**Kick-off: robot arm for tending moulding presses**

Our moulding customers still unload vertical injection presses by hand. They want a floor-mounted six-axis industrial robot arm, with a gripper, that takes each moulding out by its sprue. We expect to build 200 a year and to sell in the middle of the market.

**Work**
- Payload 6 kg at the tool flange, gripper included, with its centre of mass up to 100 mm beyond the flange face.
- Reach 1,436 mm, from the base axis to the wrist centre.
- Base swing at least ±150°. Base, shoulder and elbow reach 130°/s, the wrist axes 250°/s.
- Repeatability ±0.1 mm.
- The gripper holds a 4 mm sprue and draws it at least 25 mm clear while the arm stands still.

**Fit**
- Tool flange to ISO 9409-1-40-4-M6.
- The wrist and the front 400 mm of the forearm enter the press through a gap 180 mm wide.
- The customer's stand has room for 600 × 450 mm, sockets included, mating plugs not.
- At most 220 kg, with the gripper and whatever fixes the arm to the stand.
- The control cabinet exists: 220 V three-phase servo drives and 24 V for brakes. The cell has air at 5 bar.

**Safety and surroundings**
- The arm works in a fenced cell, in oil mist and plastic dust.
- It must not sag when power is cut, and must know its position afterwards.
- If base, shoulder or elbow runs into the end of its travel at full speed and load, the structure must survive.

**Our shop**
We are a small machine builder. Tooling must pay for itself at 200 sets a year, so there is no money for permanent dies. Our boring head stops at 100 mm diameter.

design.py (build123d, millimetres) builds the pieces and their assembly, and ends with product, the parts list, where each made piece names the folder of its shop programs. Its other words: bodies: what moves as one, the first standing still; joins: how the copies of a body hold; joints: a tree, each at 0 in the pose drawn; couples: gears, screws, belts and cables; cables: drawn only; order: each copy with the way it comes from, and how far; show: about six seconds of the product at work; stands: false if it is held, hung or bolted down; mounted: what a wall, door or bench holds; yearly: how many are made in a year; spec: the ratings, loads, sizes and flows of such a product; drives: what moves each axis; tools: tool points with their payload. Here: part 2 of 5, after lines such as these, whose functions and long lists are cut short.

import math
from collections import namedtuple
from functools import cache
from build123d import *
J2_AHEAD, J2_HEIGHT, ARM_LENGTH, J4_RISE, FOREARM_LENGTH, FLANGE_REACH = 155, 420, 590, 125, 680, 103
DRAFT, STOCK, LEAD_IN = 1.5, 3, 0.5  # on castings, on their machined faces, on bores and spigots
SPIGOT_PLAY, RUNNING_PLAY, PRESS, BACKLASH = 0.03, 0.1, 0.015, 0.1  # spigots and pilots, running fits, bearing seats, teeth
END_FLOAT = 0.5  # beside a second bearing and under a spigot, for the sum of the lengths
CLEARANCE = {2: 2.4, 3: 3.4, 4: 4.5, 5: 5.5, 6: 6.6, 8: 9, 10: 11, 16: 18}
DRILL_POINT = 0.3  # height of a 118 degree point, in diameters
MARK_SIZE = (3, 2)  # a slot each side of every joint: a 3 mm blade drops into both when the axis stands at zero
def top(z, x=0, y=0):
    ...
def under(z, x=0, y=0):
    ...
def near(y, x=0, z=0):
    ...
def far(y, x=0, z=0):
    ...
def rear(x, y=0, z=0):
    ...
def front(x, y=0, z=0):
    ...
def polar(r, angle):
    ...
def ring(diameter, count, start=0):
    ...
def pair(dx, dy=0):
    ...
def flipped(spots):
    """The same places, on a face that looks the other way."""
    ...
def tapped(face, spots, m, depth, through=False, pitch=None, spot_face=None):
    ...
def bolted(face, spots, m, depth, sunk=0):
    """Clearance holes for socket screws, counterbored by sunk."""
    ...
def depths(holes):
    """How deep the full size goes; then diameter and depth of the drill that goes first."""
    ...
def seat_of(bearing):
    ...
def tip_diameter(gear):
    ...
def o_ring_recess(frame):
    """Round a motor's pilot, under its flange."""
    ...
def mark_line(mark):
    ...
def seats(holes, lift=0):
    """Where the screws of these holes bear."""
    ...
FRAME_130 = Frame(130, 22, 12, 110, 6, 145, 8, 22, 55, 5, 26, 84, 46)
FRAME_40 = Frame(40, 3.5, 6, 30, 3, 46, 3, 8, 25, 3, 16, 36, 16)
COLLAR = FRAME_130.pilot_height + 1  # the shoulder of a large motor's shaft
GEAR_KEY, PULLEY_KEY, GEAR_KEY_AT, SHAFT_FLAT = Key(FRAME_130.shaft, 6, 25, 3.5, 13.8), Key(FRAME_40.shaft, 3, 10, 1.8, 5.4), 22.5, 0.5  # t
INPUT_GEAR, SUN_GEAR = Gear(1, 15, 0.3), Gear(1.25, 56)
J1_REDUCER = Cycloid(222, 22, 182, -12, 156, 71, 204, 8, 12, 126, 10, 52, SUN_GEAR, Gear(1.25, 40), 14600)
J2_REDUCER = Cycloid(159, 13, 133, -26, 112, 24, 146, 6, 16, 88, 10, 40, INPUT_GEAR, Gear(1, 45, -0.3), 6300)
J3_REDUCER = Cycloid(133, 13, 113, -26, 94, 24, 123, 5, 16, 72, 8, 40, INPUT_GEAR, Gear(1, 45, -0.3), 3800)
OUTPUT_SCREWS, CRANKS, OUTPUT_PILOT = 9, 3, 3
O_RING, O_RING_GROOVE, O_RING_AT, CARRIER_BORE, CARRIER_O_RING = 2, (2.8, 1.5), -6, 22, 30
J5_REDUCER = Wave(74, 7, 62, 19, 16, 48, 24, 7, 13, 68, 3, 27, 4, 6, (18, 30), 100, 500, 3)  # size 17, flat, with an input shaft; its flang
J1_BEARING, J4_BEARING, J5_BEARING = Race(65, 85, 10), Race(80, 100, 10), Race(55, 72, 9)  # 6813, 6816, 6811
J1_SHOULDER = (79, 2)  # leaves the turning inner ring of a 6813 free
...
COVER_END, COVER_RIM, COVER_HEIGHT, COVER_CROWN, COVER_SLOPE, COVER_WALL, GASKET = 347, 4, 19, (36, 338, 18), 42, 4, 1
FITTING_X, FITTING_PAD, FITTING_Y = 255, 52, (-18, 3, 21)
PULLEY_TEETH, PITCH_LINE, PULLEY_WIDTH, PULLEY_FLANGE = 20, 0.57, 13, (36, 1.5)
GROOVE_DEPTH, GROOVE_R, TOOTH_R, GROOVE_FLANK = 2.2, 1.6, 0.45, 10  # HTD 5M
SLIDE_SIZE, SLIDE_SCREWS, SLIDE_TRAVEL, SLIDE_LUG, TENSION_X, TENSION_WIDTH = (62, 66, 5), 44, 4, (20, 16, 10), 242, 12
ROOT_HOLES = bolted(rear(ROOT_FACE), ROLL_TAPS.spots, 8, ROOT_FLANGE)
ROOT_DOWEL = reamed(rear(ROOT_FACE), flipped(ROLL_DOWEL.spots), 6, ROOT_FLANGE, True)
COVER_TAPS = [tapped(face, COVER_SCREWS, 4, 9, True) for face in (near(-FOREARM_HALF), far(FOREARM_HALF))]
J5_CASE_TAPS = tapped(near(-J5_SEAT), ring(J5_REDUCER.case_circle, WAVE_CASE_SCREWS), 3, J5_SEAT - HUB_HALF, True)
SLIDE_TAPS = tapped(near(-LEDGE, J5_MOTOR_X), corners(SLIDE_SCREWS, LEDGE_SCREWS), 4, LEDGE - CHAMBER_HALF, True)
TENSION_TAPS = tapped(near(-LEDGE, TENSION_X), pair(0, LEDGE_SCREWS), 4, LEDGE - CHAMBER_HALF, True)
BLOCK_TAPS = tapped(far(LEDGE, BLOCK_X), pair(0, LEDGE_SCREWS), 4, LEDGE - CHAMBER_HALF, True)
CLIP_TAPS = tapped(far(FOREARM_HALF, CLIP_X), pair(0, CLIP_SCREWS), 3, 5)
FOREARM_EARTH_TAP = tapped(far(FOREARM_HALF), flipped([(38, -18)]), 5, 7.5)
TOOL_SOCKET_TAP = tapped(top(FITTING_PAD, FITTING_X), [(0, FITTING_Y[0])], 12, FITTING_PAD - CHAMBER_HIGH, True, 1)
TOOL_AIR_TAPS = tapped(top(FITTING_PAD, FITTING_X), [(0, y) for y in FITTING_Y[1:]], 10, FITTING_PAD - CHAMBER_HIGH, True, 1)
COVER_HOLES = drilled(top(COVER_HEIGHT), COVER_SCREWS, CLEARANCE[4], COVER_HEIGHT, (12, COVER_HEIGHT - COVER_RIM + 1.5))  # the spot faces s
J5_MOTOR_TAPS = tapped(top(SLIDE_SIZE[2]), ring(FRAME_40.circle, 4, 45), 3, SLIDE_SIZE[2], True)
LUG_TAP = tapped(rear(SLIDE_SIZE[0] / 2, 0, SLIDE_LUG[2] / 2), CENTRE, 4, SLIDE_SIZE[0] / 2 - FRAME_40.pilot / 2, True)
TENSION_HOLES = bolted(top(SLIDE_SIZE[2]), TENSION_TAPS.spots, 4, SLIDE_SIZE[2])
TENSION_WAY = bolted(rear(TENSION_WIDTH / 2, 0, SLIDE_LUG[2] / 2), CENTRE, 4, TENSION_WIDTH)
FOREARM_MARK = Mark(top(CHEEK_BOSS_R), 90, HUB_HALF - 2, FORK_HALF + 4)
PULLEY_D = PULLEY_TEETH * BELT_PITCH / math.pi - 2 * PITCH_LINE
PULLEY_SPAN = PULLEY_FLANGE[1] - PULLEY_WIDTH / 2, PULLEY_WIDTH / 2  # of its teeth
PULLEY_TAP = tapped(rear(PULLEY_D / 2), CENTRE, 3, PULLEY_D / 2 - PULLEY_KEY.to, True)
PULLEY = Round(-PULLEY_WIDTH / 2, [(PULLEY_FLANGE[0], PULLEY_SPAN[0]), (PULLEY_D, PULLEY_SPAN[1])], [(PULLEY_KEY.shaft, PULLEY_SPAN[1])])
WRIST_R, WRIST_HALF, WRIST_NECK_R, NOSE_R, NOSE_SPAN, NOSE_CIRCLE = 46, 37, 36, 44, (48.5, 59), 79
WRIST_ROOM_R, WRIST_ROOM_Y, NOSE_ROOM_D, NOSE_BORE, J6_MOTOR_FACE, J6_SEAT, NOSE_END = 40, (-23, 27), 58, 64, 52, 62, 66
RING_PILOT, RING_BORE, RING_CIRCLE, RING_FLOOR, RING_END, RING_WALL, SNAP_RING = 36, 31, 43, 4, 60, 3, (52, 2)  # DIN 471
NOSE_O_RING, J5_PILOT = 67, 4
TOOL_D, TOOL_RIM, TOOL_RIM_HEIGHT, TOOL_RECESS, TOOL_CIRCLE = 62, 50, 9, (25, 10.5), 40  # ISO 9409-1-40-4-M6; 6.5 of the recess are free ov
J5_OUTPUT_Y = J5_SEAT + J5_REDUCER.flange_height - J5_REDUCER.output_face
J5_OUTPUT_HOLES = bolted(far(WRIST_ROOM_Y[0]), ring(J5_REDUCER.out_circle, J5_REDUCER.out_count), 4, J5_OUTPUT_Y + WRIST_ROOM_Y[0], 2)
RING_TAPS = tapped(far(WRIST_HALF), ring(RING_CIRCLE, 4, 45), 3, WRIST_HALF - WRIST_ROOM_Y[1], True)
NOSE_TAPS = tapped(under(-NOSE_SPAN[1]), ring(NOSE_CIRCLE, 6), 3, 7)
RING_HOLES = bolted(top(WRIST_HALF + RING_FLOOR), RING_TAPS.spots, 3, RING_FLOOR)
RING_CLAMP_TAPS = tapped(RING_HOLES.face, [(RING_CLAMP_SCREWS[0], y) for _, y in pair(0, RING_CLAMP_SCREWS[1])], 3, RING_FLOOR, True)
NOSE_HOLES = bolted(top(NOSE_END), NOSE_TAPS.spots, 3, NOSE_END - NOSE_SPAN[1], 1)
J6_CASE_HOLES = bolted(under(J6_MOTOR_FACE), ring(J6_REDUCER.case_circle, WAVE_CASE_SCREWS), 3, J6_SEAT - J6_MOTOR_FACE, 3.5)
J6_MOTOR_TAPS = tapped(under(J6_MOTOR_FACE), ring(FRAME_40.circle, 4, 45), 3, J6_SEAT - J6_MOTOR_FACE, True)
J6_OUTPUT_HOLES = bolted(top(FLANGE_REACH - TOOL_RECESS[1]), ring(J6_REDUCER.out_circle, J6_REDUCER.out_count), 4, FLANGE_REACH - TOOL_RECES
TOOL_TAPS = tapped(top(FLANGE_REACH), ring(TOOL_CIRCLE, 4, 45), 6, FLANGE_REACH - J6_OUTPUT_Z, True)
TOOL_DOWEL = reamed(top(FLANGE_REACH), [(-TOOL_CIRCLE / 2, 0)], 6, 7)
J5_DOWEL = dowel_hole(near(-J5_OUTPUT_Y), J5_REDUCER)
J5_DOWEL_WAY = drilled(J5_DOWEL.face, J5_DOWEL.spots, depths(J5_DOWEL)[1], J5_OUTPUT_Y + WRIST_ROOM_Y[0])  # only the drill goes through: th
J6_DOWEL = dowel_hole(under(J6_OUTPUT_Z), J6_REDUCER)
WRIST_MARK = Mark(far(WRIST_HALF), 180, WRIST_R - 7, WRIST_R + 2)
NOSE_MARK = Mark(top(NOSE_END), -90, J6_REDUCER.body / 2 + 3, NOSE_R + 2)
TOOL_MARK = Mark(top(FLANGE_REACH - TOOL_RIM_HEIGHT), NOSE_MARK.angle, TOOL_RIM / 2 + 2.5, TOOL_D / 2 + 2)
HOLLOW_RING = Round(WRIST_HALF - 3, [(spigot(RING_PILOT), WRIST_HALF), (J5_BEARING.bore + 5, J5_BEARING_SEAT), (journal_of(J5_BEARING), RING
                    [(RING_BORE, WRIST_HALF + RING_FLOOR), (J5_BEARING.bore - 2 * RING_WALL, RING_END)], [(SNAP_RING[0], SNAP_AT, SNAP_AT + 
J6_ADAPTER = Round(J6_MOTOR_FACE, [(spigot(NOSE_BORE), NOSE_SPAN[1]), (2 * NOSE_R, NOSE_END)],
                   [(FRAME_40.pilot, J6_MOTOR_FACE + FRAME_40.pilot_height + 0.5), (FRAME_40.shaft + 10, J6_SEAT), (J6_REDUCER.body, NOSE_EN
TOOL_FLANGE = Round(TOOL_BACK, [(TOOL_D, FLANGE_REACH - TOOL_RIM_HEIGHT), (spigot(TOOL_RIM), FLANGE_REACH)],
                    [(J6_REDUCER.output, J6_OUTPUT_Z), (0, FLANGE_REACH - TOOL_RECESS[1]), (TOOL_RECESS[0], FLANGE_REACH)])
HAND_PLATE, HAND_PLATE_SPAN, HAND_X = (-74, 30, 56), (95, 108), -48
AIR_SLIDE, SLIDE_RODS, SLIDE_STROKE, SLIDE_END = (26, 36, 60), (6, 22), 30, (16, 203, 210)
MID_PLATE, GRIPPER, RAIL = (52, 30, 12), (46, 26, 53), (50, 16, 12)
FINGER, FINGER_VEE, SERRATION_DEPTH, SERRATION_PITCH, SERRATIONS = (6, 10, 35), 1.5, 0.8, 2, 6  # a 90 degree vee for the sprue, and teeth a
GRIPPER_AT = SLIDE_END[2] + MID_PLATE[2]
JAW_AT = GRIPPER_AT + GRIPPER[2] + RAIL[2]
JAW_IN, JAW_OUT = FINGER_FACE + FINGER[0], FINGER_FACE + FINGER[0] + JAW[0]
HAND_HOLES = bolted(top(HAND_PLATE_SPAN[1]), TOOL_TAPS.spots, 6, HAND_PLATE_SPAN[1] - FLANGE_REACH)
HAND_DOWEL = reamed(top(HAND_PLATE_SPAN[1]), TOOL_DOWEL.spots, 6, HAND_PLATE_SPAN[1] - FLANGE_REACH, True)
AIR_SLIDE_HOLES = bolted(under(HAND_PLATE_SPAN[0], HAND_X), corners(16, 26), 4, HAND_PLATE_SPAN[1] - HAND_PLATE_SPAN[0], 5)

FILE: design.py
SLIDE_END_HOLES = bolted(top(GRIPPER_AT, HAND_X), pair(0, 11), 4, MID_PLATE[2], 5)
GRIPPER_HOLES = bolted(under(SLIDE_END[2], HAND_X), pair(34), 5, MID_PLATE[2], 5)
FINGER_TAPS = tapped(rear(JAW_IN, 0, JAW_AT), [(0, 9), (0, 20)], 3, FINGER[0], True)


# ================================================================ sketches and features
def outline(*points):
    """A face through corners (x, y) or (x, y, radius)."""
    spots, ends = [Vector(p[0], p[1]) for p in points], []
    for k, point in enumerate(points):
        at = spots[k]
        back, on = (spots[k - 1] - at).normalized(), (spots[(k + 1) % len(spots)] - at).normalized()
        r, half = point[2] if len(point) > 2 else 0, math.radians(back.get_angle(on)) / 2
        crown = at + (back + on).normalized() * (r / math.sin(half) - r) if r else None
        ends.append((at + back * (r / math.tan(half)), crown, at + on * (r / math.tan(half))))
    edges = []
    for (start, crown, end), (following, _, _) in zip(ends, ends[1:] + ends[:1]):
        if crown is not None:
            edges.append(Edge.make_three_point_arc(start, crown, end))
        if (following - end).length > 1e-6:
            edges.append(Edge.make_line(end, following))
    face = Face(Wire(edges))
    return face if face.normal_at().Z > 0 else outline(*points[::-1])


def wrap(*circles):
    """The face inside a band laid anticlockwise round circles (x, y, r); it leaves those with r below 0 outside."""
    runs, edges = [], []
    for (ax, ay, ar), (bx, by, br) in zip(circles, circles[1:] + circles[:1]):
        way = math.degrees(math.atan2(by - ay, bx - ax) - math.acos((ar - br) / math.hypot(bx - ax, by - ay)))
        runs.append((Vector(ax, ay) + polar(ar, way), Vector(bx, by) + polar(br, way)))
    for before, (start, end) in zip(runs[-1:] + runs, runs):
        edges += [Edge.make_tangent_arc(before[1], before[1] - before[0], start), Edge.make_line(start, end)]
    return Face(Wire(edges))


def panel(x0, x1, y0, y1, r=0):
    return outline((x0, y0, r), (x1, y0, r), (x1, y1, r), (x0, y1, r))


def square(w, h, r=0):
    return panel(-w / 2, w / 2, -h / 2, h / 2, r)


def disc(d, x=0, y=0):
    return Face(Wire.make_circle(d / 2, top(0, x, y)))


def raised(face, sketch, height, draft=0, mode=Mode.ADD):
    """Extrudes a sketch from a face, narrowing by the draft; into the face if the height is below 0."""
    placed = face.location * sketch
    return extrude([each if height > 0 else -each for each in placed.faces()], abs(height), taper=draft, mode=mode)


def pocket(face, sketch, depth, draft=0):
    return raised(face, sketch, -depth, draft, Mode.SUBTRACT)


def parted(plane, sketch, ahead, behind, mode=Mode.ADD):
    """A sketch on the parting plane, drawn out both ways with draft."""
    halves = [raised(plane, sketch, h, DRAFT, Mode.PRIVATE) for h in (ahead, -behind)]
    whole = halves[0].fuse(halves[1])
    return whole if mode == Mode.PRIVATE else add(whole, mode=mode)


def turned(face, profile, mode=Mode.ADD):
    """Revolves corners (radius, height) or (radius, height, corner radius) about the face's normal."""
    section = face.location * Plane.XZ.location * outline(*profile)
    return revolve(section, Axis(face.origin, face.z_dir), mode=mode)


def bored(face, *steps):
    """A stepped bore (diameter, depth), ... with a lead-in at each step."""
    profile, level = [(0, 0)], 0
    for d, depth in steps:
        profile += [(d / 2 + LEAD_IN, -level), (d / 2, -level - LEAD_IN), (d / 2, -depth)]
        level = depth
    return turned(face, profile + [(0, -level)], Mode.SUBTRACT)


def drill(*sets):
    tools = []
    for holes in sets:
        full, d, depth = depths(holes)
        r, (sink, sunk) = holes.d / 2, holes.sink or (0, 0)
        profile = [(0, 0)] + ([(sink / 2, 0), (sink / 2, -sunk)] if sunk else []) + [(r, -sunk), (r, -full)]
        profile += [(d / 2, -full), (d / 2, -depth)] if depth > full else []
        tool = turned(Plane.XY, profile + [(0, -depth - DRILL_POINT * d)], Mode.PRIVATE)
        tools += [holes.face.location * Pos(x, y) * tool for x, y in holes.spots]
    add(tools, mode=Mode.SUBTRACT)


def stepped(start, steps, way, nose=None):
    """The corners of an outside (way 1) or a bore (way -1), with every edge that stands proud chamfered."""
    points = []
    for k, (d, end) in enumerate(steps):
        before, after = (way * (d - steps[i][0]) > 0 if 0 <= i < len(steps) else True for i in (k - 1, k + 1))
        r, edge = d / 2, d / 2 - way * LEAD_IN
        points += [(edge, start), (r, start + LEAD_IN)] if before and d else [(r, start)]
        points += [(r, end - LEAD_IN), (edge, end)] if after and d else [(r, end)]
        start = end
    return points[:-2] + [(r, end - nose[1]), (nose[0] / 2, end)] if nose else points


def lathed(piece):
    turned(top(0), stepped(piece.start, piece.outside, 1, piece.nose) + stepped(piece.start, piece.inside, -1)[::-1])
    for d, z0, z1 in piece.grooves:
        sleeve(d, 2 * d, z0, z1, Mode.SUBTRACT)
    for d, z0, z1 in piece.recesses:
        sleeve(0, d, z0, z1, Mode.SUBTRACT)


def edges_at(shape, axis, value):
    """The edges that lie in one plane across an axis."""
    return [e for e in shape.edges() if all(abs(Vector(e @ t).dot(axis.direction) - value) < 1e-3 for t in (0, 0.3, 0.6, 1))]


def block(face, sketch, height, edge, draft=DRAFT):
    """A drafted pad with its outer edge rounded."""
    with BuildPart() as pad:
        raised(top(0), sketch, abs(height), draft)
        fillet(edges_at(pad, Axis.Z, abs(height)), edge)
    return add(face.location * (pad.part if height > 0 else pad.part.mirror(Plane.XY)))


def blend(body, r):
    """Fillets the corners that the last feature has made."""
    fillet(body.edges(Select.NEW), r)


def cove(ground, upright, r, face, limit):
    """Adds the blend round the foot of an upright, as far as it lies over a sketch on the face."""
    with BuildPart() as foot:
        add(ground)
        add(upright)
        blend(foot, r)
        raised(face, limit, 5 * r, 2 * DRAFT, Mode.INTERSECT)
    add(foot.part)


def meshed(driver, gear, toward):
    """The turn of a gear that stands at the angle toward from its driver, so that a gap faces a tooth."""
    return toward + 180 + (toward * driver.teeth + 180) / gear.teeth


def toothed(gear, beyond=0):
    """Involute teeth of 20 degrees, the first on +x."""
    m, z, pressure = gear.module, gear.teeth, math.radians(20)
    base, tip, root = m * z / 2 * math.cos(pressure), tip_diameter(gear) / 2 + beyond, m * (z / 2 - 1.25 + gear.shift)
    at_base = (math.pi / 2 + 2 * gear.shift * math.tan(pressure) - BACKLASH / m) / z + math.tan(pressure) - pressure

    def half(r):
        roll = math.acos(min(base / r, 1))
        return math.degrees(at_base - math.tan(roll) + roll)

    start = max(base, root)
    radii, edges = (start, (start + tip) / 2, tip), []
    for k in range(z):
        mid, step = 360 * k / z, 360 / z
        edges += [Edge.make_line(polar(root, mid - half(start)), polar(start, mid - half(start)))] if start > root else []
        edges.append(Edge.make_three_point_arc(*(polar(r, mid - half(r)) for r in radii)))
        edges.append(Edge.make_three_point_arc(polar(tip, mid - half(tip)), polar(tip, mid), polar(tip, mid + half(tip))))
        edges.append(Edge.make_three_point_arc(*(polar(r, mid + half(r)) for r in radii[::-1])))
        edges += [Edge.make_line(polar(start, mid + half(start)), polar(root, mid + half(start)))] if start > root else []
        edges.append(Edge.make_line(polar(root, mid + half(start)), polar(root, mid + step - half(start))))
    return Face(Wire(edges))


def hobbed(gear, span):
    raised(top(span[0]), disc(tip_diameter(gear) + 2) - toothed(gear, 0.05), span[1] - span[0], mode=Mode.SUBTRACT)


def keyway(key, z0, z1):
    raised(top(z0), panel(0, key.to, -key.width / 2, key.width / 2), z1 - z0, mode=Mode.SUBTRACT)


def key_seat(key, z=0):
    return Plane((key.shaft / 2 - key.sunk, 0, z), (0, 0, 1), (1, 0, 0))


def key_slot(key, z):
    pocket(key_seat(key, z).offset(key.sunk), slot(key.length, key.width), key.sunk)


def marked(*marks):
    width, depth = MARK_SIZE
    for mark in marks:
        pocket(mark.face.offset(depth), wrap(*[(*spot, width / 2) for spot in mark_line(mark)]), 2 * depth)


def keyed(w, h):
    """A plug's section, with one corner cut off."""
    return outline((-w / 2, -h / 2), (w / 2, -h / 2), (w / 2, h / 4), (w / 2 - h / 4, h / 2), (-w / 2, h / 2))


def pierced(sketch, *sets):
    """A flat with round holes; those that get a thread at its size."""
    return sketch - [disc(d, x, y) for spots, d in sets for x, y in spots]


def hexagon(across):
    return outline(*ring(across / math.cos(math.radians(30)), 6))


def slot(length, width):
    return wrap((-(length - width) / 2, 0, width / 2), ((length - width) / 2, 0, width / 2))


def sleeve(bore, outside, z0, z1, mode=Mode.ADD):
    return turned(top(0), [(bore / 2, z0), (outside / 2, z0), (outside / 2, z1), (bore / 2, z1)], mode)


def flat_shaft(d, play=0):
    return disc(d + play) - panel(d / 2 - SHAFT_FLAT + play / 2, d, -d, d)


# ================================================================ base
@cache
def base_body():
    """The casting from outside: drum on a sole, four ribbed feet, connector box."""
    tip, half, sole = FOOT_SQUARE / math.sqrt(2), FOOT_WIDTH / 2, top(-STOCK)
    with BuildPart() as rib:
        raised(sole, panel(DRUM_R - 25, RIB_END + 8, -RIB / 2 - 1, RIB / 2 + 1), RIB_TOP + 10, DRAFT)
        slope = outline((DRUM_R - 30, 0), (RIB_END + 8, 0), (RIB_END + 8, FOOT_HEIGHT - 6), (DRUM_R - 8, RIB_TOP, 6), (DRUM_R - 30, RIB_TOP))
        raised(near(RIB), slope, 2 * RIB, mode=Mode.INTERSECT)
        fillet([e for e in rib.edges() if min((e @ 0).Z, (e @ 1).Z) > FOOT_HEIGHT - 7 and abs((e % 0.5).Y) < 0.5], 3)
    with BuildPart() as foot:
        block(sole, outline((DRUM_R - 30, -half), (tip - half, -half, 5), (tip, 0, 5), (tip - half, half, 5), (DRUM_R - 30, half)), FOOT_HEIGHT + STOCK, 2.5)
        add([Pos(0, side * (half - RIB / 2 - 2)) * rib.part for side in (1, -1)])
    with BuildPart() as body:
        lean = (DRUM_TOP - SOLE_HEIGHT) * math.tan(math.radians(DRAFT))
        turned(top(0), [(0, -STOCK), (SOLE_R, -STOCK), (SOLE_R - 1, SOLE_HEIGHT, 5), (DRUM_R, SOLE_HEIGHT, 6), (DRUM_R - lean, DRUM_TOP + STOCK), (0, DRUM_TOP + STOCK)])
        block(sole, panel(60, BOX_END + 5, -BOX_HALF, BOX_HALF, 10), BOX_TOP + STOCK, 4, 1.2)
        blend(body, 4)
        raised(top(BOX_TOP), panel(*BOX_PAD_SPAN, -LID_SIZE[1] / 2, LID_SIZE[1] / 2, 6), BOX_PAD + STOCK - BOX_TOP, 3)
        add([Rot(0, 0, side * 135) * foot.part for side in (1, -1)])
        blend(body, 4)
        add([Rot(0, 0, side * 45) * foot.part for side in (1, -1)])
    return body.part


@cache
def base_rooms():
    """The well of the J1 reducer above the deck, the cable room under it and in the box, and the cradle of J1's stop"""
    inner, boss, core_hole = DRUM_R - DRUM_WALL - 3, BASE_BOSS_D / 2, TUBE_SEAL.bore / 2 - STOCK
    half, (lip, lip_height) = BOX_HALF - BOX_WALL - 2, CRADLE_LIP
    fore, aft = STOP_R - CRADLE / 2, STOP_R + CRADLE / 2
    with BuildPart() as box:
        raised(near(half), panel(DRUM_R - 40, BOX_END - 16, BOX_WALL, BOX_TOP - BOX_WALL, 6), 2 * half)
        raised(top(0), disc(2 * DRUM_R), BOX_TOP, mode=Mode.SUBTRACT)
        raised(top(BASE_DECK[0]), panel(0, aft + lip, -half, half), BASE_DECK[1] - BASE_DECK[0], mode=Mode.SUBTRACT)
        for y0, y1 in ((-half, -CRADLE_GAP / 2), (CRADLE_GAP / 2, half)):
            raised(top(BASE_DECK[1]), Sketch([panel(fore - lip, fore, y0, y1), panel(aft, aft + lip, y0, y1)]), lip_height, mode=Mode.SUBTRACT)
    with BuildPart() as rooms:
        turned(top(0), [(0, -STOCK), (HATCH_D / 2, -STOCK), (HATCH_D / 2, HATCH_LEDGE, 3), (inner + 2, HATCH_LEDGE, 6), (inner + 2, BASE_DECK[0], 6),
                        (boss, BASE_DECK[0]), (boss - 6, BASE_BOSS[0] - STOCK), (core_hole, BASE_BOSS[0] - STOCK), (core_hole, BASE_BOSS[1] + STOCK),
                        (boss - 3, BASE_BOSS[1] + STOCK), (boss + 3, BASE_DECK[1]), (inner, BASE_DECK[1], 6), (inner, DRUM_TOP + STOCK), (0, DRUM_TOP + STOCK)])
        add(box.part)
        raised(rear(HATCH_D / 2 - 20), panel(-60, 60, HATCH_LEDGE - 6, BASE_DECK[0] - 2, 8), 80)
        raised(rear(BOX_END - 20, 0, PLATE_Z), square(*PLATE_OPENING, 8), 26)
    return rooms.part


STOP_SLOT_CUT = Rot(0, 0, 90) * slot(*STOP_SLOT[::-1])


def make_base():
    with BuildPart() as base:
        add(base_body())
        add(base_rooms(), mode=Mode.SUBTRACT)
        raised(under(0), square(800, 800), STOCK, mode=Mode.SUBTRACT)
        raised(top(DRUM_TOP), disc(2 * DRUM_R), STOCK, mode=Mode.SUBTRACT)
        raised(top(BOX_PAD), panel(BOX_PAD_SPAN[0] - 1, BOX_END, -BOX_HALF, BOX_HALF), STOCK, mode=Mode.SUBTRACT)
        raised(rear(BOX_END), square(300, 300), 10, mode=Mode.SUBTRACT)
        raised(under(BASE_BOSS[0]), disc(BASE_BOSS_D), STOCK, mode=Mode.SUBTRACT)
        raised(top(BASE_BOSS[1]), disc(BASE_BOSS_D + 10), STOCK, mode=Mode.SUBTRACT)
        bored(under(0), (HATCH_SEAT_D, HATCH_SUNK))
        bored(top(BASE_BOSS[1]), (J1_REDUCER.output, OUTPUT_PILOT))
        bored(under(BASE_BOSS[0]), (TUBE_SEAL.bore + 1, 20))
        pocket(STOP_SLOT_FACE, STOP_SLOT_CUT, BOX_PAD - BOX_TOP + BOX_WALL + 1)
        marked(BASE_MARK)
        drill(FOOT_HOLES, JACK_TAPS, FOOT_DOWELS, J1_CARRIER_HOLES, J1_DOWEL, DRAIN_TAP, TUBE_TAPS, TRUNK_CLIP_TAP, DRIVER_HOLE, HATCH_TAPS, PLATE_TAPS, LID_TAPS, BOARD_TAPS, LEAD_HOLE)
    return base.part


@cache
def lid_body():
    w, l, h = LID_SIZE
    with BuildPart() as body:
        block(top(-2), square(w + 1, l + 1, 5), h + 2, 2.5)
    return body.part


LID_MOUTH = square(LID_SIZE[0] - 2 * LID_WALL, LID_SIZE[1] - 2 * LID_WALL, 4) - [Pos(x + math.copysign(7, x), y + math.copysign(7, y)) * square(30, 30, 8) for x, y in LID_TAPS.spots]


@cache
def lid_room():
    """Over the battery board"""
    with BuildPart() as room:
        raised(top(-2), LID_MOUTH, LID_SIZE[2] + 2 - LID_WALL, 2)
    return room.part


def make_box_lid():
    with BuildPart() as lid:
        add(lid_body())
        add(lid_room(), mode=Mode.SUBTRACT)
        raised(under(0), square(300, 300), STOCK, mode=Mode.SUBTRACT)
        drill(LID_HOLES)
    return lid.part


# ================================================================ turret
def rim_top(r):
    return r, RIM_TOP - 2 + (RIM_R - r) * math.tan(math.radians(RIM_SLOPE))


WALL_SECTION = outline((100, 0), (100, 600), (WALL_NEAR[0][0], 600), *WALL_NEAR, (WALL_NEAR[-1][0], 0))


@cache
def turret_body():
    """The casting from outside: rim with J1's stop lug and the pin's notch, gear drum, leaning shoulder wall, two motor pads, J2's two stops."""
    shoulder = near(0, -J2_AHEAD, J2_HEIGHT)
    foot, rim_middle = GEAR_DRUM_R + 8, [rim_top(GEAR_DRUM_R - 25), (0, rim_top(GEAR_DRUM_R - 25)[1])]
    with BuildPart() as drum:
        turned(top(0), [(0, RIM_UNDER), (foot, RIM_UNDER), rim_top(foot), (*rim_top(GEAR_DRUM_R), 5), (GEAR_DRUM_R, DECK - GEAR_DRUM_R * math.tan(math.radians(DRAFT)), 5), (0, DECK)])
        parted(near(0), panel(DRUM_FLAT - 2, 200, 100, 300), 200, 200, Mode.INTERSECT)
    with BuildPart() as wall:
        side = wrap((WALL_FOOT + 2, RIM_TOP - 5, 5), (WALL_REAR - 5, RIM_TOP - 5, 5), (WALL_REAR - 20, WALL_KNEE, 20), (-J2_AHEAD, J2_HEIGHT, SHOULDER_R))
        parted(near(0), side, 80, WALL_FAR)
        raised(rear(-300), WALL_SECTION, 400, mode=Mode.INTERSECT)
        flanks = [e for f in wall.faces() if f.normal_at().Y < -0.3 for e in f.edges()]
        fillet([e for e in flanks if sum(e.is_same(other) for other in flanks) == 1], 6)
    with BuildPart() as body:
        turned(top(0), [(0, RIM_UNDER - 10), (RIM_R, RIM_UNDER - 10), (*rim_top(RIM_R), RIM_ROUND), *rim_middle])
        parted(near(0), panel(-200, 200, RIM_UNDER - 6, 300), 200, 200, Mode.INTERSECT)
        add([drum.part, wall.part])
        apron = turned(top(0), [(0, RIM_UNDER), (RIM_R + 20, RIM_UNDER), rim_top(RIM_R + 20), *rim_middle], Mode.PRIVATE)
        cove(apron, wall.part, WALL_BLEND, top(RIM_TOP - 3), disc(2 * (RIM_R - RIM_ROUND)))
        raised(far(WALL_FAR - 5, -J2_AHEAD, J2_HEIGHT), disc(2 * SHOULDER_R - 6), REDUCER_FACE + STOCK - WALL_FAR + 5, 3)
        motor_pad = raised(shoulder, square(MOTOR_PAD + 2, MOTOR_PAD + 2, 30), STOCK - J2_PAD_FACE, DRAFT)
        cove(raised(shoulder, disc(3 * SHOULDER_R), -WALL_NEAR[0][0], mode=Mode.PRIVATE), motor_pad, WALL_BLEND, shoulder, disc(2 * SHOULDER_R - 13))
        parted(near(0), panel(J1_MOTOR_X - MOTOR_PAD / 2 - 1, J1_MOTOR_X + MOTOR_PAD / 2 + 1, J1_PAD_UNDER, J1_PAD_TOP + STOCK + 1, 3), MOTOR_PAD / 2, MOTOR_PAD / 2)
        raised(near(WALL_FAR - 4, *TURRET_OUTLET), square(CONDUIT_PLATE[0] + 4, CONDUIT_PLATE[1] + 4, 8), WALL_FAR - 4 - REDUCER_FACE - STOCK, 3)
        for *pad, y in WALL_PADS:
            block(near(HOLLOW_Y[0] - 1), panel(*pad, 3), HOLLOW_Y[0] - 1 - y, 1.5, 3)
        (length, width, height), (pillar, start), (root, lug) = STOP_LUG, STOP_PILLAR, J2_FRONT_STOP
        parted(near(0), panel(-STOP_R - length / 2 - 2, -STOP_R + length / 2 + STOCK, RIM_UNDER - height, RIM_UNDER, 2), width / 2 + STOCK, width / 2 + STOCK)
        (reach, thick), fore, aft = PILLAR_LEDGE, PILLAR_X - pillar / 2, PILLAR_X + pillar / 2
        ledge = (fore - reach, PILLAR_TOP, 5), (fore - reach, PILLAR_TOP - thick, 5), (fore, PILLAR_TOP - thick - reach, 5)
        block(near(start), outline((fore, TURRET_CEILING + 1, 5), (aft, TURRET_CEILING + 1, 5), (aft, PILLAR_TOP, 5), *ledge), start - STOP_END, 3)
        block(near(root, -J2_AHEAD, J2_HEIGHT), wrap(*lug), root - STOP_END, 3)
        pocket(top(DECK), wrap((0, STOP_R, STOP_NOTCH / 2), (0, RIM_R + 5, STOP_NOTCH / 2 + NOTCH_FLARE)), DECK)
    return body.part


def gear_room(pad_face, bore):
    """The cored room behind a main reducer, about the y axis."""
    inside, rough = pad_face + MOTOR_WALL, bore / 2 - STOCK
    return [(0, pad_face - STOCK), (INPUT_CLEAR / 2 - STOCK, pad_face - STOCK), (INPUT_CLEAR / 2 - STOCK, inside), (rough, inside, 10),
            (rough, REDUCER_FACE + STOCK), (0, REDUCER_FACE + STOCK)]

@cache
def turret_rooms():
    """J1 gear room, J2 gear room, and the cable room in the shoulder wall"""
    inner, rough, boss = GEAR_DRUM_R - TURRET_WALL, J1_REDUCER.body / 2 - STOCK, CENTRE_BOSS_D / 2
    with BuildPart() as drum:
        turned(top(0), [(0, RIM_UNDER - 6), (rough, RIM_UNDER - 6), (rough, CASE_RING[1]), (CASE_RING[0], CASE_RING[1], 3), (CASE_RING[0] + 6, TURRET_FLOOR, 4), (inner, TURRET_FLOOR, 6),
                        (inner, TURRET_CEILING, 6), (boss + 4, TURRET_CEILING, 4), (boss, UPPER_BEARING_Z - STOCK), (TUBE_CLEAR / 2 - STOCK, UPPER_BEARING_Z - STOCK),
                        (TUBE_CLEAR / 2 - STOCK, DECK - TURRET_WALL), (0, DECK - TURRET_WALL)])
        raised(front(DRUM_FLAT + TURRET_WALL), square(400, 600), 50, mode=Mode.SUBTRACT)
        raised(far(STOP_R - STOP_NOTCH / 2 - TURRET_WALL + 1), square(400, 600), 50, mode=Mode.SUBTRACT)
        for x, y in MOTOR_BOLTS:
            raised(top(TURRET_CEILING - 8, J1_MOTOR_X + x, y), disc(26), 10, mode=Mode.SUBTRACT)
    with BuildPart() as relief:  # under the J2 gear room; it ends a wall's thickness behind the near face
        crescent = outline((-188, HOLLOW_Z[1] - 12), (-32, HOLLOW_Z[1] - 12), (-62, 386, 6), (-J2_AHEAD, 386), (-208, 360)) - disc(2 * SHOULDER_R - 16, -J2_AHEAD, J2_HEIGHT)
        raised(near(HOLLOW_Y[1] - 2), crescent, HOLLOW_Y[1] + 4)
        raised(rear(-300, TURRET_WALL, -TURRET_WALL / 2), WALL_SECTION, 400, mode=Mode.INTERSECT)
    with BuildPart() as rooms:
        add(drum.part)
        turned(far(0, -J2_AHEAD, J2_HEIGHT), gear_room(J2_PAD_FACE, J2_REDUCER.body))
        raised(near(HOLLOW_Y[1]), outline((-162, HOLLOW_Z[0], 8), (WALL_REAR + 1, HOLLOW_Z[0]), (WALL_REAR + 1, HOLLOW_Z[1]), (-198, HOLLOW_Z[1], 8)), HOLLOW_Y[1] - HOLLOW_Y[0])
        add(relief.part)
    return rooms.part


MOTOR_SEAT, J2_PAD_CUT = (FRAME_130.pilot, FRAME_130.pilot_height + 0.5), square(MOTOR_PAD + 4, MOTOR_PAD + 4, 20)
INPUT_STEPS = (INPUT_SEAL.outside, INPUT_SEAL_END), (INPUT_CLEAR, MOTOR_WALL + 1)
PINION_WAY = (tip_diameter(PINION) + 4, J1_PAD_TOP - TURRET_CEILING + 1)
CENTRE_STEPS = ((J1_BEARING.outside, J1_BEARING.width), (J1_SHOULDER[0], J1_BEARING.width + J1_SHOULDER[1]),
                (TUBE_SEAL.outside, TUBE_SEAL_Z + TUBE_SEAL.width - UPPER_BEARING_Z), (TUBE_CLEAR, TUBE_TOP + 4 - UPPER_BEARING_Z))
STOP_LUG_OUTLINE, OUTLET_CUT = Pos(-STOP_R) * square(*STOP_LUG[:2]), square(CONDUIT_PLATE[0] + 10, CONDUIT_PLATE[1] + 8, 10)


def make_turret():
    with BuildPart() as turret:
        add(turret_body())
        add(turret_rooms(), mode=Mode.SUBTRACT)
        raised(under(RIM_UNDER), disc(400) - STOP_LUG_OUTLINE, STOP_LUG[2] + 1, mode=Mode.SUBTRACT)
        raised(under(UPPER_BEARING_Z), disc(CENTRE_BOSS_D + 10), STOCK, mode=Mode.SUBTRACT)
        bored(under(RIM_UNDER), (J1_REDUCER.body, CASE_RING[1] + 1 - RIM_UNDER))
        bored(under(UPPER_BEARING_Z), *CENTRE_STEPS)
        raised(top(J1_PAD_TOP, J1_MOTOR_X), square(MOTOR_PAD + 2, MOTOR_PAD + 1), 6, mode=Mode.SUBTRACT)
        bored(J1_MOTOR_TAPS.face, o_ring_recess(FRAME_130), MOTOR_SEAT, PINION_WAY)
        raised(J2_CASE_TAPS.face, disc(2 * SHOULDER_R), STOCK, mode=Mode.SUBTRACT)
        raised(TURRET_PLATE_TAPS.face, OUTLET_CUT, STOCK, mode=Mode.SUBTRACT)
        bored(TURRET_WINDOW_FACE, (TURRET_WINDOW, REDUCER_FACE - HOLLOW_Y[1] + 1))
        bored(J2_CASE_TAPS.face, (J2_REDUCER.body, REDUCER_FACE - GEAR_BORE_END))
        raised(J2_MOTOR_TAPS.face, J2_PAD_CUT, 20, mode=Mode.SUBTRACT)
        bored(J2_MOTOR_TAPS.face, MOTOR_SEAT, *INPUT_STEPS)
        marked(TURRET_J1_MARK, TURRET_J2_MARK)
        drill(J1_CASE_TAPS, J1_MOTOR_TAPS, J1_GREASE_TAPS, J2_CASE_TAPS, J2_MOTOR_TAPS, J2_OUTLET_TAP, TURRET_PLATE_TAPS, TURRET_EARTH_TAP)
    return turret.part


# ================================================================ lower arm
@cache
def arm_body():
    """The casting: a channel, open to the far side, between two flat hubs."""
    face = near(ARM_FACE)
    with BuildPart() as beam:
        raised(face, wrap(*ARM_EDGE), ARM_FACE - ARM_BACK - STOCK, DRAFT)
        back = [(HUB_BACK, -100), (HUB_BACK, 58, 12), (ARM_BACK + 2 * STOCK, ARM_BACK_SPAN[0] + 6), (ARM_BACK + 2 * STOCK, ARM_BACK_SPAN[1] - 6), (HUB_BACK, ARM_LENGTH - 48, 12), (HUB_BACK, 700)]
        raised(rear(-150), outline((ARM_FACE, -100), *back, (ARM_FACE, 700)), 300, mode=Mode.INTERSECT)
    with BuildPart() as channel:
        block(near(ARM_BACK + STOCK), panel(*CHANNEL_X, *CHANNEL_SPAN, 12), ARM_BACK + STOCK - CHANNEL_FLOOR, 6, 2)
        for x, z in flipped(ARM_COVER_TAPS.spots):
            raised(near(CHANNEL_FLOOR - 1), disc(20, x, z), CHANNEL_FLOOR - 2 - ARM_BACK - STOCK, 2, Mode.SUBTRACT)
        for x, z in flipped(ARM_CLIP_TAPS.spots + HARNESS_TAPS.spots + ARM_EARTH_TAP.spots):
            raised(near(CHANNEL_FLOOR - 1), disc(18, x, z), CHANNEL_FLOOR - 1 - HARNESS_SEAT - STOCK, 3, Mode.SUBTRACT)
    with BuildPart() as body:
        add(beam.part)
        for x0, x1, places in ((BUMPER_X[0] - STOCK, -38, FRONT_BUMPER_Z), (78, BUMPER_X[1] + STOCK, REAR_BUMPER_Z)):
            for z in places:
                block(face, panel(x0, x1, z - LUG / 2, z + LUG / 2, 3), -LUG, 1.5)
                blend(body, 4)
        add(channel.part, mode=Mode.SUBTRACT)
        for x, z, turn in ARM_PADS:
            block(face, Pos(x, z) * Rot(0, 0, turn) * square(ARM_PAD_SIZE[0], ARM_PAD_SIZE[0], 4), ARM_PAD_SIZE[1], 1.5, 5)
        fillet([e for f in body.faces() for wire in f.inner_wires() for e in edges_at(wire, Axis.Y, ARM_FACE)], 2.5)
        for zero in ZERO_BLOCKS:
            block(face, panel(*zero, 3), ZERO_BLOCK_HEIGHT, 1.5, 5)
        for z, reducer in ((0, J2_REDUCER), (ARM_LENGTH, J3_REDUCER)):
            raised(face, disc(reducer.output + 18, 0, z), ARM_FACE - HUB_FACE + STOCK, 5)
    return body.part


def make_lower_arm():
    with BuildPart() as arm:
        add(arm_body())
        raised(far(ARM_BACK), square(300, 1200), STOCK, mode=Mode.SUBTRACT)
        for z, reducer in ((0, J2_REDUCER), (ARM_LENGTH, J3_REDUCER)):
            raised(near(HUB_FACE, 0, z), disc(reducer.output + 20), STOCK, mode=Mode.SUBTRACT)
            bored(near(HUB_FACE, 0, z), (reducer.output, OUTPUT_PILOT))
        for taps in (FRONT_BUMPER_TAPS, REAR_BUMPER_TAPS):
            for seat in seats(taps):
                raised(Plane(seat), square(LUG + 2, LUG + 2), STOCK, mode=Mode.SUBTRACT)
        bored(ARM_SIDE_HOLES.face, (ARM_HOLE_D[0], ARM_SIDE_HOLES.depth + 1))
        marked(*ARM_MARKS)
        drill(J2_OUTPUT_HOLES, J3_OUTPUT_HOLES, *HUB_DOWELS, HUB_GREASE_TAPS, ARM_COVER_TAPS, ARM_CLIP_TAPS, HARNESS_TAPS, ARM_EARTH_TAP, ARM_SIDE_HOLES, ARM_PAD_TAPS, FRONT_BUMPER_TAPS, REAR_BUMPER_TAPS)
    return arm.part


# ================================================================ elbow housing
J4_LINE = front(0, 0, J4_RISE)


@cache
def elbow_body():
    """The casting from outside: J4 barrel with its open trough, on the J3 hub."""
    parting = near(0)
    with BuildPart() as barrel:
        turned(J4_LINE, [(0, -TROUGH_END), (BARREL_R, -TROUGH_END, 3), (BARREL_R, BARREL_FRONT + STOCK), (0, BARREL_FRONT + STOCK)])
        raised(parting, outline((-BARREL_REAR, 230), *TROUGH_CUT, (TROUGH_CUT[1][0], 230)), 100, mode=Mode.SUBTRACT)
        raised(parting, panel(-BARREL_REAR, 100, J4_RISE, 230), -BARREL_ROOM_R - 1, mode=Mode.SUBTRACT)
    with BuildPart() as body:
        add(barrel.part)
        raised(parting, wrap((0, 0, ELBOW_HUB_R), GUSSET), -GUSSET_WIDTH, DRAFT)
        raised(parting, disc(2 * ELBOW_HUB_R - 1), -REDUCER_FACE - STOCK, DRAFT)
        raised(parting, square(MOTOR_PAD + 2, MOTOR_PAD + 2, 12), STOCK - J3_PAD_FACE, DRAFT)
        block(parting, panel(-KEEL[0] / 2, KEEL[0] / 2, KEEL[1], -60, 4), -WALL_FAR, 2)
        blend(body, 2.4)
        block(near(BARREL_ROOM_R + 1), panel(*FAR_WALL[:2], J4_RISE - 20, FAR_WALL[2], 5), BARREL_ROOM_R + 1 - FAR_WALL[3], 2)
        block(near(EAR[4]), panel(*EAR[:4], 5), EAR[4] - FAR_WALL[3] - 1, 3)
        block(near(VALVE_PAD[3]), panel(*VALVE_PAD[:2], 168, VALVE_PAD[2] + STOCK + 1, 3), VALVE_PAD[3] - VALVE_PAD[4], 1.5)
        parted(parting, panel(*TOP_PAD[:2], 185, TOP_PAD[2] + STOCK, 3), TOP_PAD[3], TOP_PAD[3])
        blend(body, 2.4)
        for x0, x1, z0, z1, out in (SIDE_PAD, ZERO_PAD):
            block(near(-50), panel(x0, x1, z0, z1, 4), out - 50, 2, 3)
            blend(body, 4)
        for root, lug in (J3_REAR_STOP, J3_FRONT_STOP):
            block(near(root), wrap(*lug), root - STOP_END, 2)
        blend(body, STOP_CORNER)
        raised(near(50, *ELBOW_JUNCTION), square(CONDUIT_PLATE[0] + 6, CONDUIT_PLATE[1] + 6, 5), 50 - ELBOW_JUNCTION_FACE - STOCK, DRAFT)
        block(near(J3_FRONT_STOP[0]), wrap(*STOP_RIB), J3_FRONT_STOP[0] - FAR_WALL[3] - 1, 2)
    return body.part


@cache
def elbow_rooms():
    """J3 gear room, and the J4 rooms before and behind the bulkhead"""
    rough, mouth = BULKHEAD_BORE / 2 - STOCK, J4_SHOULDER_D / 2 - STOCK
    with BuildPart() as rooms:
        turned(far(0), gear_room(J3_PAD_FACE, J3_REDUCER.body))
        turned(J4_LINE, [(0, -TROUGH_END - 10), (BARREL_ROOM_R, -TROUGH_END - 10), (BARREL_ROOM_R, BULKHEAD[0] - STOCK, 2), (rough, BULKHEAD[0] - STOCK), (rough, BULKHEAD[1]),
                         (BARREL_ROOM_R, BULKHEAD[1], 4), (BARREL_ROOM_R, FRONT_WALL, 4), (mouth, FRONT_WALL), (mouth, BARREL_FRONT + STOCK), (0, BARREL_FRONT + STOCK)])
    return rooms.part


J3_PAD_CUT = panel(-95, 95, -95, FRAME_130.side / 2 + 2, 20)
MOUTH_STEPS = ((J4_SEAL.outside, BARREL_FRONT - J4_SEAL_AT), (J4_SEAL.bore + 4, BARREL_FRONT - J4_SEAL_AT + 2),
               (seat_of(J4_BEARING), BARREL_FRONT - J4_BEARING_AT), (J4_SHOULDER_D, BARREL_FRONT - FRONT_WALL + 1))
ELBOW_JUNCTION_CUT = square(CONDUIT_PLATE[0] + 12, CONDUIT_PLATE[1] + 12, 10)


def make_elbow_housing():
    with BuildPart() as elbow:
        add(elbow_body())
        add(elbow_rooms(), mode=Mode.SUBTRACT)
        raised(J3_CASE_TAPS.face, disc(2 * ELBOW_HUB_R), STOCK, mode=Mode.SUBTRACT)
        bored(J3_CASE_TAPS.face, (J3_REDUCER.body, REDUCER_FACE - GEAR_BORE_END))
        raised(ELBOW_JUNCTION_TAPS.face, ELBOW_JUNCTION_CUT, STOCK, mode=Mode.SUBTRACT)
        raised(J3_MOTOR_TAPS.face, J3_PAD_CUT, 10, mode=Mode.SUBTRACT)
        bored(J3_MOTOR_TAPS.face, MOTOR_SEAT, *INPUT_STEPS)
        raised(J4_LINE.offset(BARREL_FRONT), disc(200), STOCK, mode=Mode.SUBTRACT)
        bored(J4_LINE.offset(BARREL_FRONT), *MOUTH_STEPS)
        raised(BULKHEAD_TAPS.face, disc(ADAPTER_D + 3), STOCK + 2, mode=Mode.SUBTRACT)
        bored(BULKHEAD_TAPS.face, (BULKHEAD_BORE, BULKHEAD_TAPS.depth + 1))
        raised(top(VALVE_PAD[2]), panel(VALVE_PAD[0] - 2, VALVE_PAD[1] + 8, VALVE_PAD[3] - 1, VALVE_PAD[4] + 6), 6, mode=Mode.SUBTRACT)
        raised(top(TOP_PAD[2]), panel(TOP_PAD[0] - 2, TOP_PAD[1] + 2, -20, 20), 6, mode=Mode.SUBTRACT)
        for face, size in ELBOW_WAYS:
            bored(face, size)
        marked(ELBOW_J3_MARK, ELBOW_J4_MARK)
        drill(J3_CASE_TAPS, J3_MOTOR_TAPS, J3_OUTLET_TAP, BULKHEAD_TAPS, ELBOW_JUNCTION_TAPS, ELBOW_EARTH_TAP, PLUG_DRIVER_HOLES, VALVE_PLATE_TAPS, TOP_PAD_TAPS)
    return elbow.part


# ================================================================ forearm and wrist
@cache
def forearm_body():
    """The casting from outside: root flange, square-to-round neck, box, fork."""
    wide, flange = FOREARM_HALF + STOCK + 1, ROOT_FACE - ROOT_FLANGE - STOCK
    with BuildPart() as gap:
        for way in (1, -1):
            raised(top(60 * way), panel(-70, FORK_END + 1.5, -FORK_HALF - 1.5, FORK_HALF + 1.5, 8), -60 * way, DRAFT)
        raised(near(60), disc(2 * CHEEK_BOSS_R), 120, mode=Mode.SUBTRACT)
        for way in (1, -1):
            raised(top(60 * way), panel(-60, 60, -HUB_HALF - 1.5, HUB_HALF + 1.5), -60 * way, DRAFT)
    with BuildPart() as body:
        side = wrap((0, 0, CHEEK_R), (FORK_END, 20 - FOREARM_HIGH, 20), (ROOT_FACE, 5 - FOREARM_HIGH, 5), (ROOT_FACE, FOREARM_HIGH - 5, 5), (FORK_END, FOREARM_HIGH - 20, 20))
        raised(near(wide + 1), side, 2 * wide + 2)
        plan = [(-60, wide), (NECK_START - 4, wide), (NECK_START, FOREARM_HALF - 1), (flange, NECK_HALF), (ROOT_FACE + 10, NECK_HALF)]
        parted(top(0), outline(*plan, *flipped(plan[::-1])), 60, 60, Mode.INTERSECT)
        turned(rear(0), [(0, -60), (90, -60), (90, NECK_START - 36), (NECK_R, flange - 2), (NECK_R, ROOT_FACE), (0, ROOT_FACE)], Mode.INTERSECT)
        add(gap.part, mode=Mode.SUBTRACT)
        raised(top(FOREARM_HIGH, FITTING_X), square(26, 66, 10), FITTING_PAD + 2 - FOREARM_HIGH, 10)
        turned(rear(0), [(0, flange - 1), (NECK_HALF - 3, flange - 1), (BARREL_R, flange + 1), (BARREL_R, ROOT_FACE + STOCK), (0, ROOT_FACE + STOCK)])
    return body.part


@cache
def forearm_rooms():
    """The motor chamber with its two windows, and the way through the neck"""
    mouth = ROLL_PILOT / 2 - STOCK
    with BuildPart() as rooms:
        raised(rear(CHAMBER[0]), square(2 * CHAMBER_HALF, 2 * CHAMBER_HIGH, 5), CHAMBER[1] - CHAMBER[0])
        raised(near(FOREARM_HALF + 5), panel(CHAMBER[0] + 3, LEDGE_SPAN[1] - 6, -WINDOW_HIGH, WINDOW_HIGH, 8), 2 * FOREARM_HALF + 10)
        turned(rear(0), [(0, CHAMBER[1] - 5), (CHAMBER_HALF - 1, CHAMBER[1] - 5), (NECK_ROOM_R, CHAMBER[1] + 12, 6), (NECK_ROOM_R, ROOT_FACE - 18, 6), (mouth, ROOT_FACE - 10), (mouth, ROOT_FACE + STOCK), (0, ROOT_FACE + STOCK)])
    return rooms.part


LEDGE_CUT = panel(*LEDGE_SPAN, -LEDGE_HIGH, LEDGE_HIGH, 6)
J5_SEAT_STEPS = (J5_REDUCER.flange + 1, FOREARM_HALF - J5_SEAT), (J5_REDUCER.body, FOREARM_HALF - HUB_HALF + 1)
J5_BEARING_STEPS = (seat_of(J5_BEARING), FOREARM_HALF - J5_BEARING_SEAT + END_FLOAT), (J5_SHOULDER_D, FOREARM_HALF - HUB_HALF + 1)


def make_forearm():
    with BuildPart() as forearm:
        add(forearm_body())
        add(forearm_rooms(), mode=Mode.SUBTRACT)
        for taps, steps in zip(COVER_TAPS, (J5_SEAT_STEPS, J5_BEARING_STEPS)):
            raised(taps.face, panel(-60, NECK_START + 8, -60, 60), 5, mode=Mode.SUBTRACT)
            pocket(taps.face, LEDGE_CUT, FOREARM_HALF - LEDGE)
            bored(taps.face, *steps)
        raised(ROOT_HOLES.face, disc(200), STOCK, mode=Mode.SUBTRACT)
        bored(ROOT_HOLES.face, (ROLL_PILOT, 14))
        raised(front(ROOT_FACE - ROOT_FLANGE), disc(200) - disc(2 * SPOT_R), 5, mode=Mode.SUBTRACT)
        raised(TOOL_AIR_TAPS.face, square(40, 80), STOCK, mode=Mode.SUBTRACT)
        marked(FOREARM_MARK)
        drill(ROOT_HOLES, ROOT_DOWEL, *COVER_TAPS, J5_CASE_TAPS, SLIDE_TAPS, TENSION_TAPS, BLOCK_TAPS, CLIP_TAPS, FOREARM_EARTH_TAP, TOOL_SOCKET_TAP, TOOL_AIR_TAPS)
    return forearm.part


def cover_outline(half, end, r):
    return wrap((0, 0, half), (end - r, r - half, r), (end - r, half - r, r))


@cache
def cover_body():
    with BuildPart() as body:
        raised(top(-2), cover_outline(CHEEK_R, COVER_END, 7), COVER_RIM + 2, 3)
        raised(top(COVER_RIM), cover_outline(*COVER_CROWN), COVER_HEIGHT - COVER_RIM, COVER_SLOPE)
        fillet(edges_at(body, Axis.Z, COVER_HEIGHT), 5)
        fillet(edges_at(body, Axis.Z, COVER_RIM), 1.5)
    return body.part


def cover_mouth(wider=0):
    inset = COVER_WALL / math.cos(math.radians(COVER_SLOPE)) - wider
    return cover_outline(*[size - inset for size in COVER_CROWN])


@cache
def cover_room():
    """Over the belt on one side and the J6 leads on the other"""
    with BuildPart() as room:
        raised(top(COVER_RIM), cover_mouth(), COVER_HEIGHT - COVER_RIM - COVER_WALL, COVER_SLOPE)
        raised(top(-2), cover_mouth(1.5), COVER_RIM + 2, math.degrees(math.atan(1.5 / (COVER_RIM + 2))))
    return room.part


def make_side_cover():
    with BuildPart() as cover:
        add(cover_body())
        add(cover_room(), mode=Mode.SUBTRACT)
        raised(under(0), square(800, 200), STOCK, mode=Mode.SUBTRACT)
        drill(COVER_HOLES)
    return cover.part


@cache
def wrist_body():
    """The casting from outside: drum on the J5 axis, neck and nose ring."""
    with BuildPart() as body:
        parted(near(0), disc(2 * WRIST_R), WRIST_HALF + 2, WRIST_HALF + 2)
        turned(under(0), [(0, 0), (WRIST_NECK_R, 0), (WRIST_NECK_R, NOSE_SPAN[0] - 1, 1.5), (NOSE_R, NOSE_SPAN[0] + 0.5, 2), (NOSE_R, NOSE_SPAN[1] + 2), (0, NOSE_SPAN[1] + 2)])
    return body.part


@cache
def wrist_room():
    """The room of the J6 motor"""
    with BuildPart() as room:
        turned(far(0), [(0, WRIST_ROOM_Y[0]), (WRIST_ROOM_R, WRIST_ROOM_Y[0], 3), (WRIST_ROOM_R, WRIST_ROOM_Y[1], 3), (0, WRIST_ROOM_Y[1])])
        turned(under(0), [(0, 24), (NOSE_ROOM_D / 2 - 7, 24), (NOSE_ROOM_D / 2, 32), (NOSE_ROOM_D / 2, NOSE_SPAN[1] + 2), (0, NOSE_SPAN[1] + 2)])
    return room.part


J5_OUTPUT_STEPS = (J5_REDUCER.body + 1, WRIST_HALF - J5_OUTPUT_Y - J5_PILOT), (J5_REDUCER.output, WRIST_HALF - J5_OUTPUT_Y)


def make_wrist_body():
    with BuildPart() as wrist:
        add(wrist_body())
        add(wrist_room(), mode=Mode.SUBTRACT)
        for face in (near(-WRIST_HALF), far(WRIST_HALF)):
            raised(face, disc(2 * WRIST_R), STOCK, mode=Mode.SUBTRACT)
        bored(near(-WRIST_HALF), *J5_OUTPUT_STEPS)
        bored(far(WRIST_HALF), (RING_PILOT, WRIST_HALF - WRIST_ROOM_Y[1] + 1))
        raised(NOSE_TAPS.face, disc(100), STOCK, mode=Mode.SUBTRACT)
        bored(NOSE_TAPS.face, (NOSE_BORE, NOSE_SPAN[1] - J6_MOTOR_FACE + 1))
        marked(WRIST_MARK)
        drill(J5_OUTPUT_HOLES, J5_DOWEL_WAY, J5_DOWEL, RING_TAPS, NOSE_TAPS)
    return wrist.part

def make_cable_tube():
    with BuildPart() as tube:
        lathed(CABLE_TUBE)
        drill(TUBE_HOLES)
    return tube.part


def make_centre_gear():
    """Turns round the cable tube: the J1 pinion drives its wheel, its sun drives the reducer's cranks."""
    with BuildPart() as gear:
        lathed(CENTRE_GEAR)
        hobbed(SUN_GEAR, SUN_SPAN)
        hobbed(CENTRE_WHEEL, WHEEL_SPAN)
    return gear.part


def make_pinion():
    with BuildPart() as pinion:
        lathed(PINION_BLANK)
        hobbed(PINION, PINION_TEETH)
        keyway(GEAR_KEY, COLLAR, PINION_TEETH[1])
    return pinion.part


def make_end_washer():
    with BuildPart() as washer:
        lathed(END_WASHER)
    return washer.part


@cache
def make_input_gear():
    """On the J2 and J3 motors. The lip seal runs on its sleeve."""
    with BuildPart() as gear:
        lathed(INPUT_BLANK)
        hobbed(INPUT_GEAR, INPUT_TEETH)
        keyway(GEAR_KEY, COLLAR, KEYWAY_END)
    return gear.part


def make_j4_adapter():
    """The motor comes out through the trough with the wave generator on its shaft."""
    with BuildPart() as adapter:
        lathed(J4_ADAPTER)
        drill(ADAPTER_HOLES, J4_MOTOR_TAPS, J4_CASE_TAPS)
    return adapter.part


def make_stop_pin():
    """Stands in J1's stop slide, under the turret's rim; a screw in its top draws it out through the rim's notch."""
    with BuildPart() as pin:
        turned(top(0), [(0, STOP_PIN.start), *stepped(STOP_PIN.start, STOP_PIN.outside, 1), (0, STOP_PIN.outside[0][1])])
        drill(PULLER_TAP)
    return pin.part


def window_outline(wider=0):
    return square(J4_WINDOW[1] + 2 * wider, J4_WINDOW[0] + 2 * wider, 10 + wider)


J4_WINDOW_FACE, J4_WINDOW_DEPTH = front(-J4_SHAFT_D / 2, 0, J4_WINDOW_AT), 15


def make_j4_shaft():
    """Carries the forearm; the wrist's cables come in by the window."""
    with BuildPart() as shaft:
        lathed(J4_SHAFT)
        pocket(J4_WINDOW_FACE, window_outline(), J4_WINDOW_DEPTH)
        marked(SHAFT_MARK)
        drill(J4_OUTPUT_HOLES, J4_DOWEL, ROLL_TAPS, ROLL_DOWEL)
    return shaft.part


def make_hollow_ring():
    with BuildPart() as hollow:
        lathed(HOLLOW_RING)
        drill(RING_HOLES, RING_CLAMP_TAPS)
    return hollow.part


NOSE_GROOVE = disc(NOSE_O_RING + 2 * O_RING_GROOVE[0]) - disc(NOSE_O_RING)


def make_j6_adapter():
    with BuildPart() as adapter:
        lathed(J6_ADAPTER)
        pocket(under(NOSE_SPAN[1]), NOSE_GROOVE, O_RING_GROOVE[1])
        marked(NOSE_MARK)
        drill(NOSE_HOLES, J6_CASE_HOLES, J6_MOTOR_TAPS)
    return adapter.part


def make_tool_flange():
    with BuildPart() as flange:
        lathed(TOOL_FLANGE)
        marked(TOOL_MARK)
        drill(J6_OUTPUT_HOLES, J6_DOWEL, TOOL_TAPS, TOOL_DOWEL)
    return flange.part


def belt_grooves():
    """HTD 5M: a round floor, open flanks and rounded tooth tips; each runs out beyond the rim."""
    r, half = PULLEY_D / 2, (GROOVE_R + TOOTH_R) / math.cos(math.radians(GROOVE_FLANK))
    turn = math.degrees(math.asin(half / (r - TOOTH_R)))
    tips = [(*polar(r - TOOTH_R + 0.02, side * turn), -TOOTH_R) for side in (-1, 1)]
    beyond = [(*polar(r + GROOVE_R + 0.1, side * (turn + 1)), GROOVE_R) for side in (-1, 1)]
    groove = wrap((r - GROOVE_DEPTH + GROOVE_R, 0, GROOVE_R), tips[0], *beyond, tips[1])
    return [Rot(0, 0, 360 * k / PULLEY_TEETH) * groove for k in range(PULLEY_TEETH)]


@cache
def make_belt_pulley():
    """Keyed, with a set screw on the key. The two have their flanges on opposite sides of the belt."""
    with BuildPart() as wheel:
        lathed(PULLEY)
        for half in (belt_grooves()[0::2], belt_grooves()[1::2]):
            raised(top(PULLEY_SPAN[0]), Sketch(half), PULLEY_SPAN[1] - PULLEY_SPAN[0], mode=Mode.SUBTRACT)
        keyway(PULLEY_KEY, PULLEY.start, PULLEY_SPAN[1])
        drill(PULLEY_TAP)
    return wheel.part


# ================================================================ sawn pieces
def make_stop_slide():
    with BuildPart() as slide:
        raised(top(0), square(*STOP_SLIDE[:2]), STOP_SLIDE[2])
        drill(STOP_SLIDE_HOLE)
    return slide.part


def make_junction_box():
    """A length of box section between the elbow's pad and a conduit plate, which is its lid. The harness fans out in it, unbroken."""
    with BuildPart() as box:
        raised(top(0), square(*CONDUIT_PLATE) - square(*[side - 2 * JUNCTION_WALL for side in CONDUIT_PLATE]), JUNCTION_HEIGHT)
        drill(AIR_WAY_HOLES)
    return box.part


def make_harness_bracket():
    """A length of angle. It carries the lower harness's sockets, and comes out with them."""
    length, leg, wall = BRACKET
    with BuildPart() as bracket:
        raised(rear(-length / 2), panel(0, leg, 0, leg) - panel(wall, leg, wall, leg), length)
        drill(BRACKET_HOLES, POWER_HOLES, SIGNAL_HOLES)
    return bracket.part


# ================================================================ milled pieces
SLIDE_OUTLINE, SLIDE_SLOTS = square(*SLIDE_SIZE[:2], 3), [Pos(x, y) * slot(SLIDE_TRAVEL + CLEARANCE[4], CLEARANCE[4]) for x, y in SLIDE_TAPS.spots]
LUG_OUTLINE = panel(SLIDE_SIZE[0] / 2 - SLIDE_LUG[0], SLIDE_SIZE[0] / 2, -SLIDE_LUG[1] / 2, SLIDE_LUG[1] / 2)
HAND_OUTLINE = panel(*HAND_PLATE[:2], -HAND_PLATE[2] / 2, HAND_PLATE[2] / 2)


def make_slide_plate():
    """Carries the J5 motor; a screw draws it back to tension the belt"""
    with BuildPart() as plate:
        raised(top(0), SLIDE_OUTLINE, SLIDE_SIZE[2])
        raised(top(0), LUG_OUTLINE, SLIDE_LUG[2])
        bored(under(0), (FRAME_40.pilot, SLIDE_LUG[2]))
        raised(top(0), Sketch(SLIDE_SLOTS), SLIDE_SIZE[2], mode=Mode.SUBTRACT)
        drill(J5_MOTOR_TAPS, LUG_TAP)
    return plate.part


def make_tension_block():
    with BuildPart() as tension:
        raised(top(0), square(TENSION_WIDTH, SLIDE_SIZE[1]), SLIDE_SIZE[2])
        raised(top(0), square(TENSION_WIDTH, SLIDE_LUG[1]), SLIDE_LUG[2])
        drill(TENSION_HOLES, TENSION_WAY)
    return tension.part


def make_hand_plate():
    with BuildPart() as plate:
        raised(top(HAND_PLATE_SPAN[0]), HAND_OUTLINE, HAND_PLATE_SPAN[1] - HAND_PLATE_SPAN[0])
        bored(under(HAND_PLATE_SPAN[0]), (TOOL_RIM, FLANGE_REACH - HAND_PLATE_SPAN[0]))
        drill(HAND_HOLES, HAND_DOWEL, AIR_SLIDE_HOLES)
    return plate.part
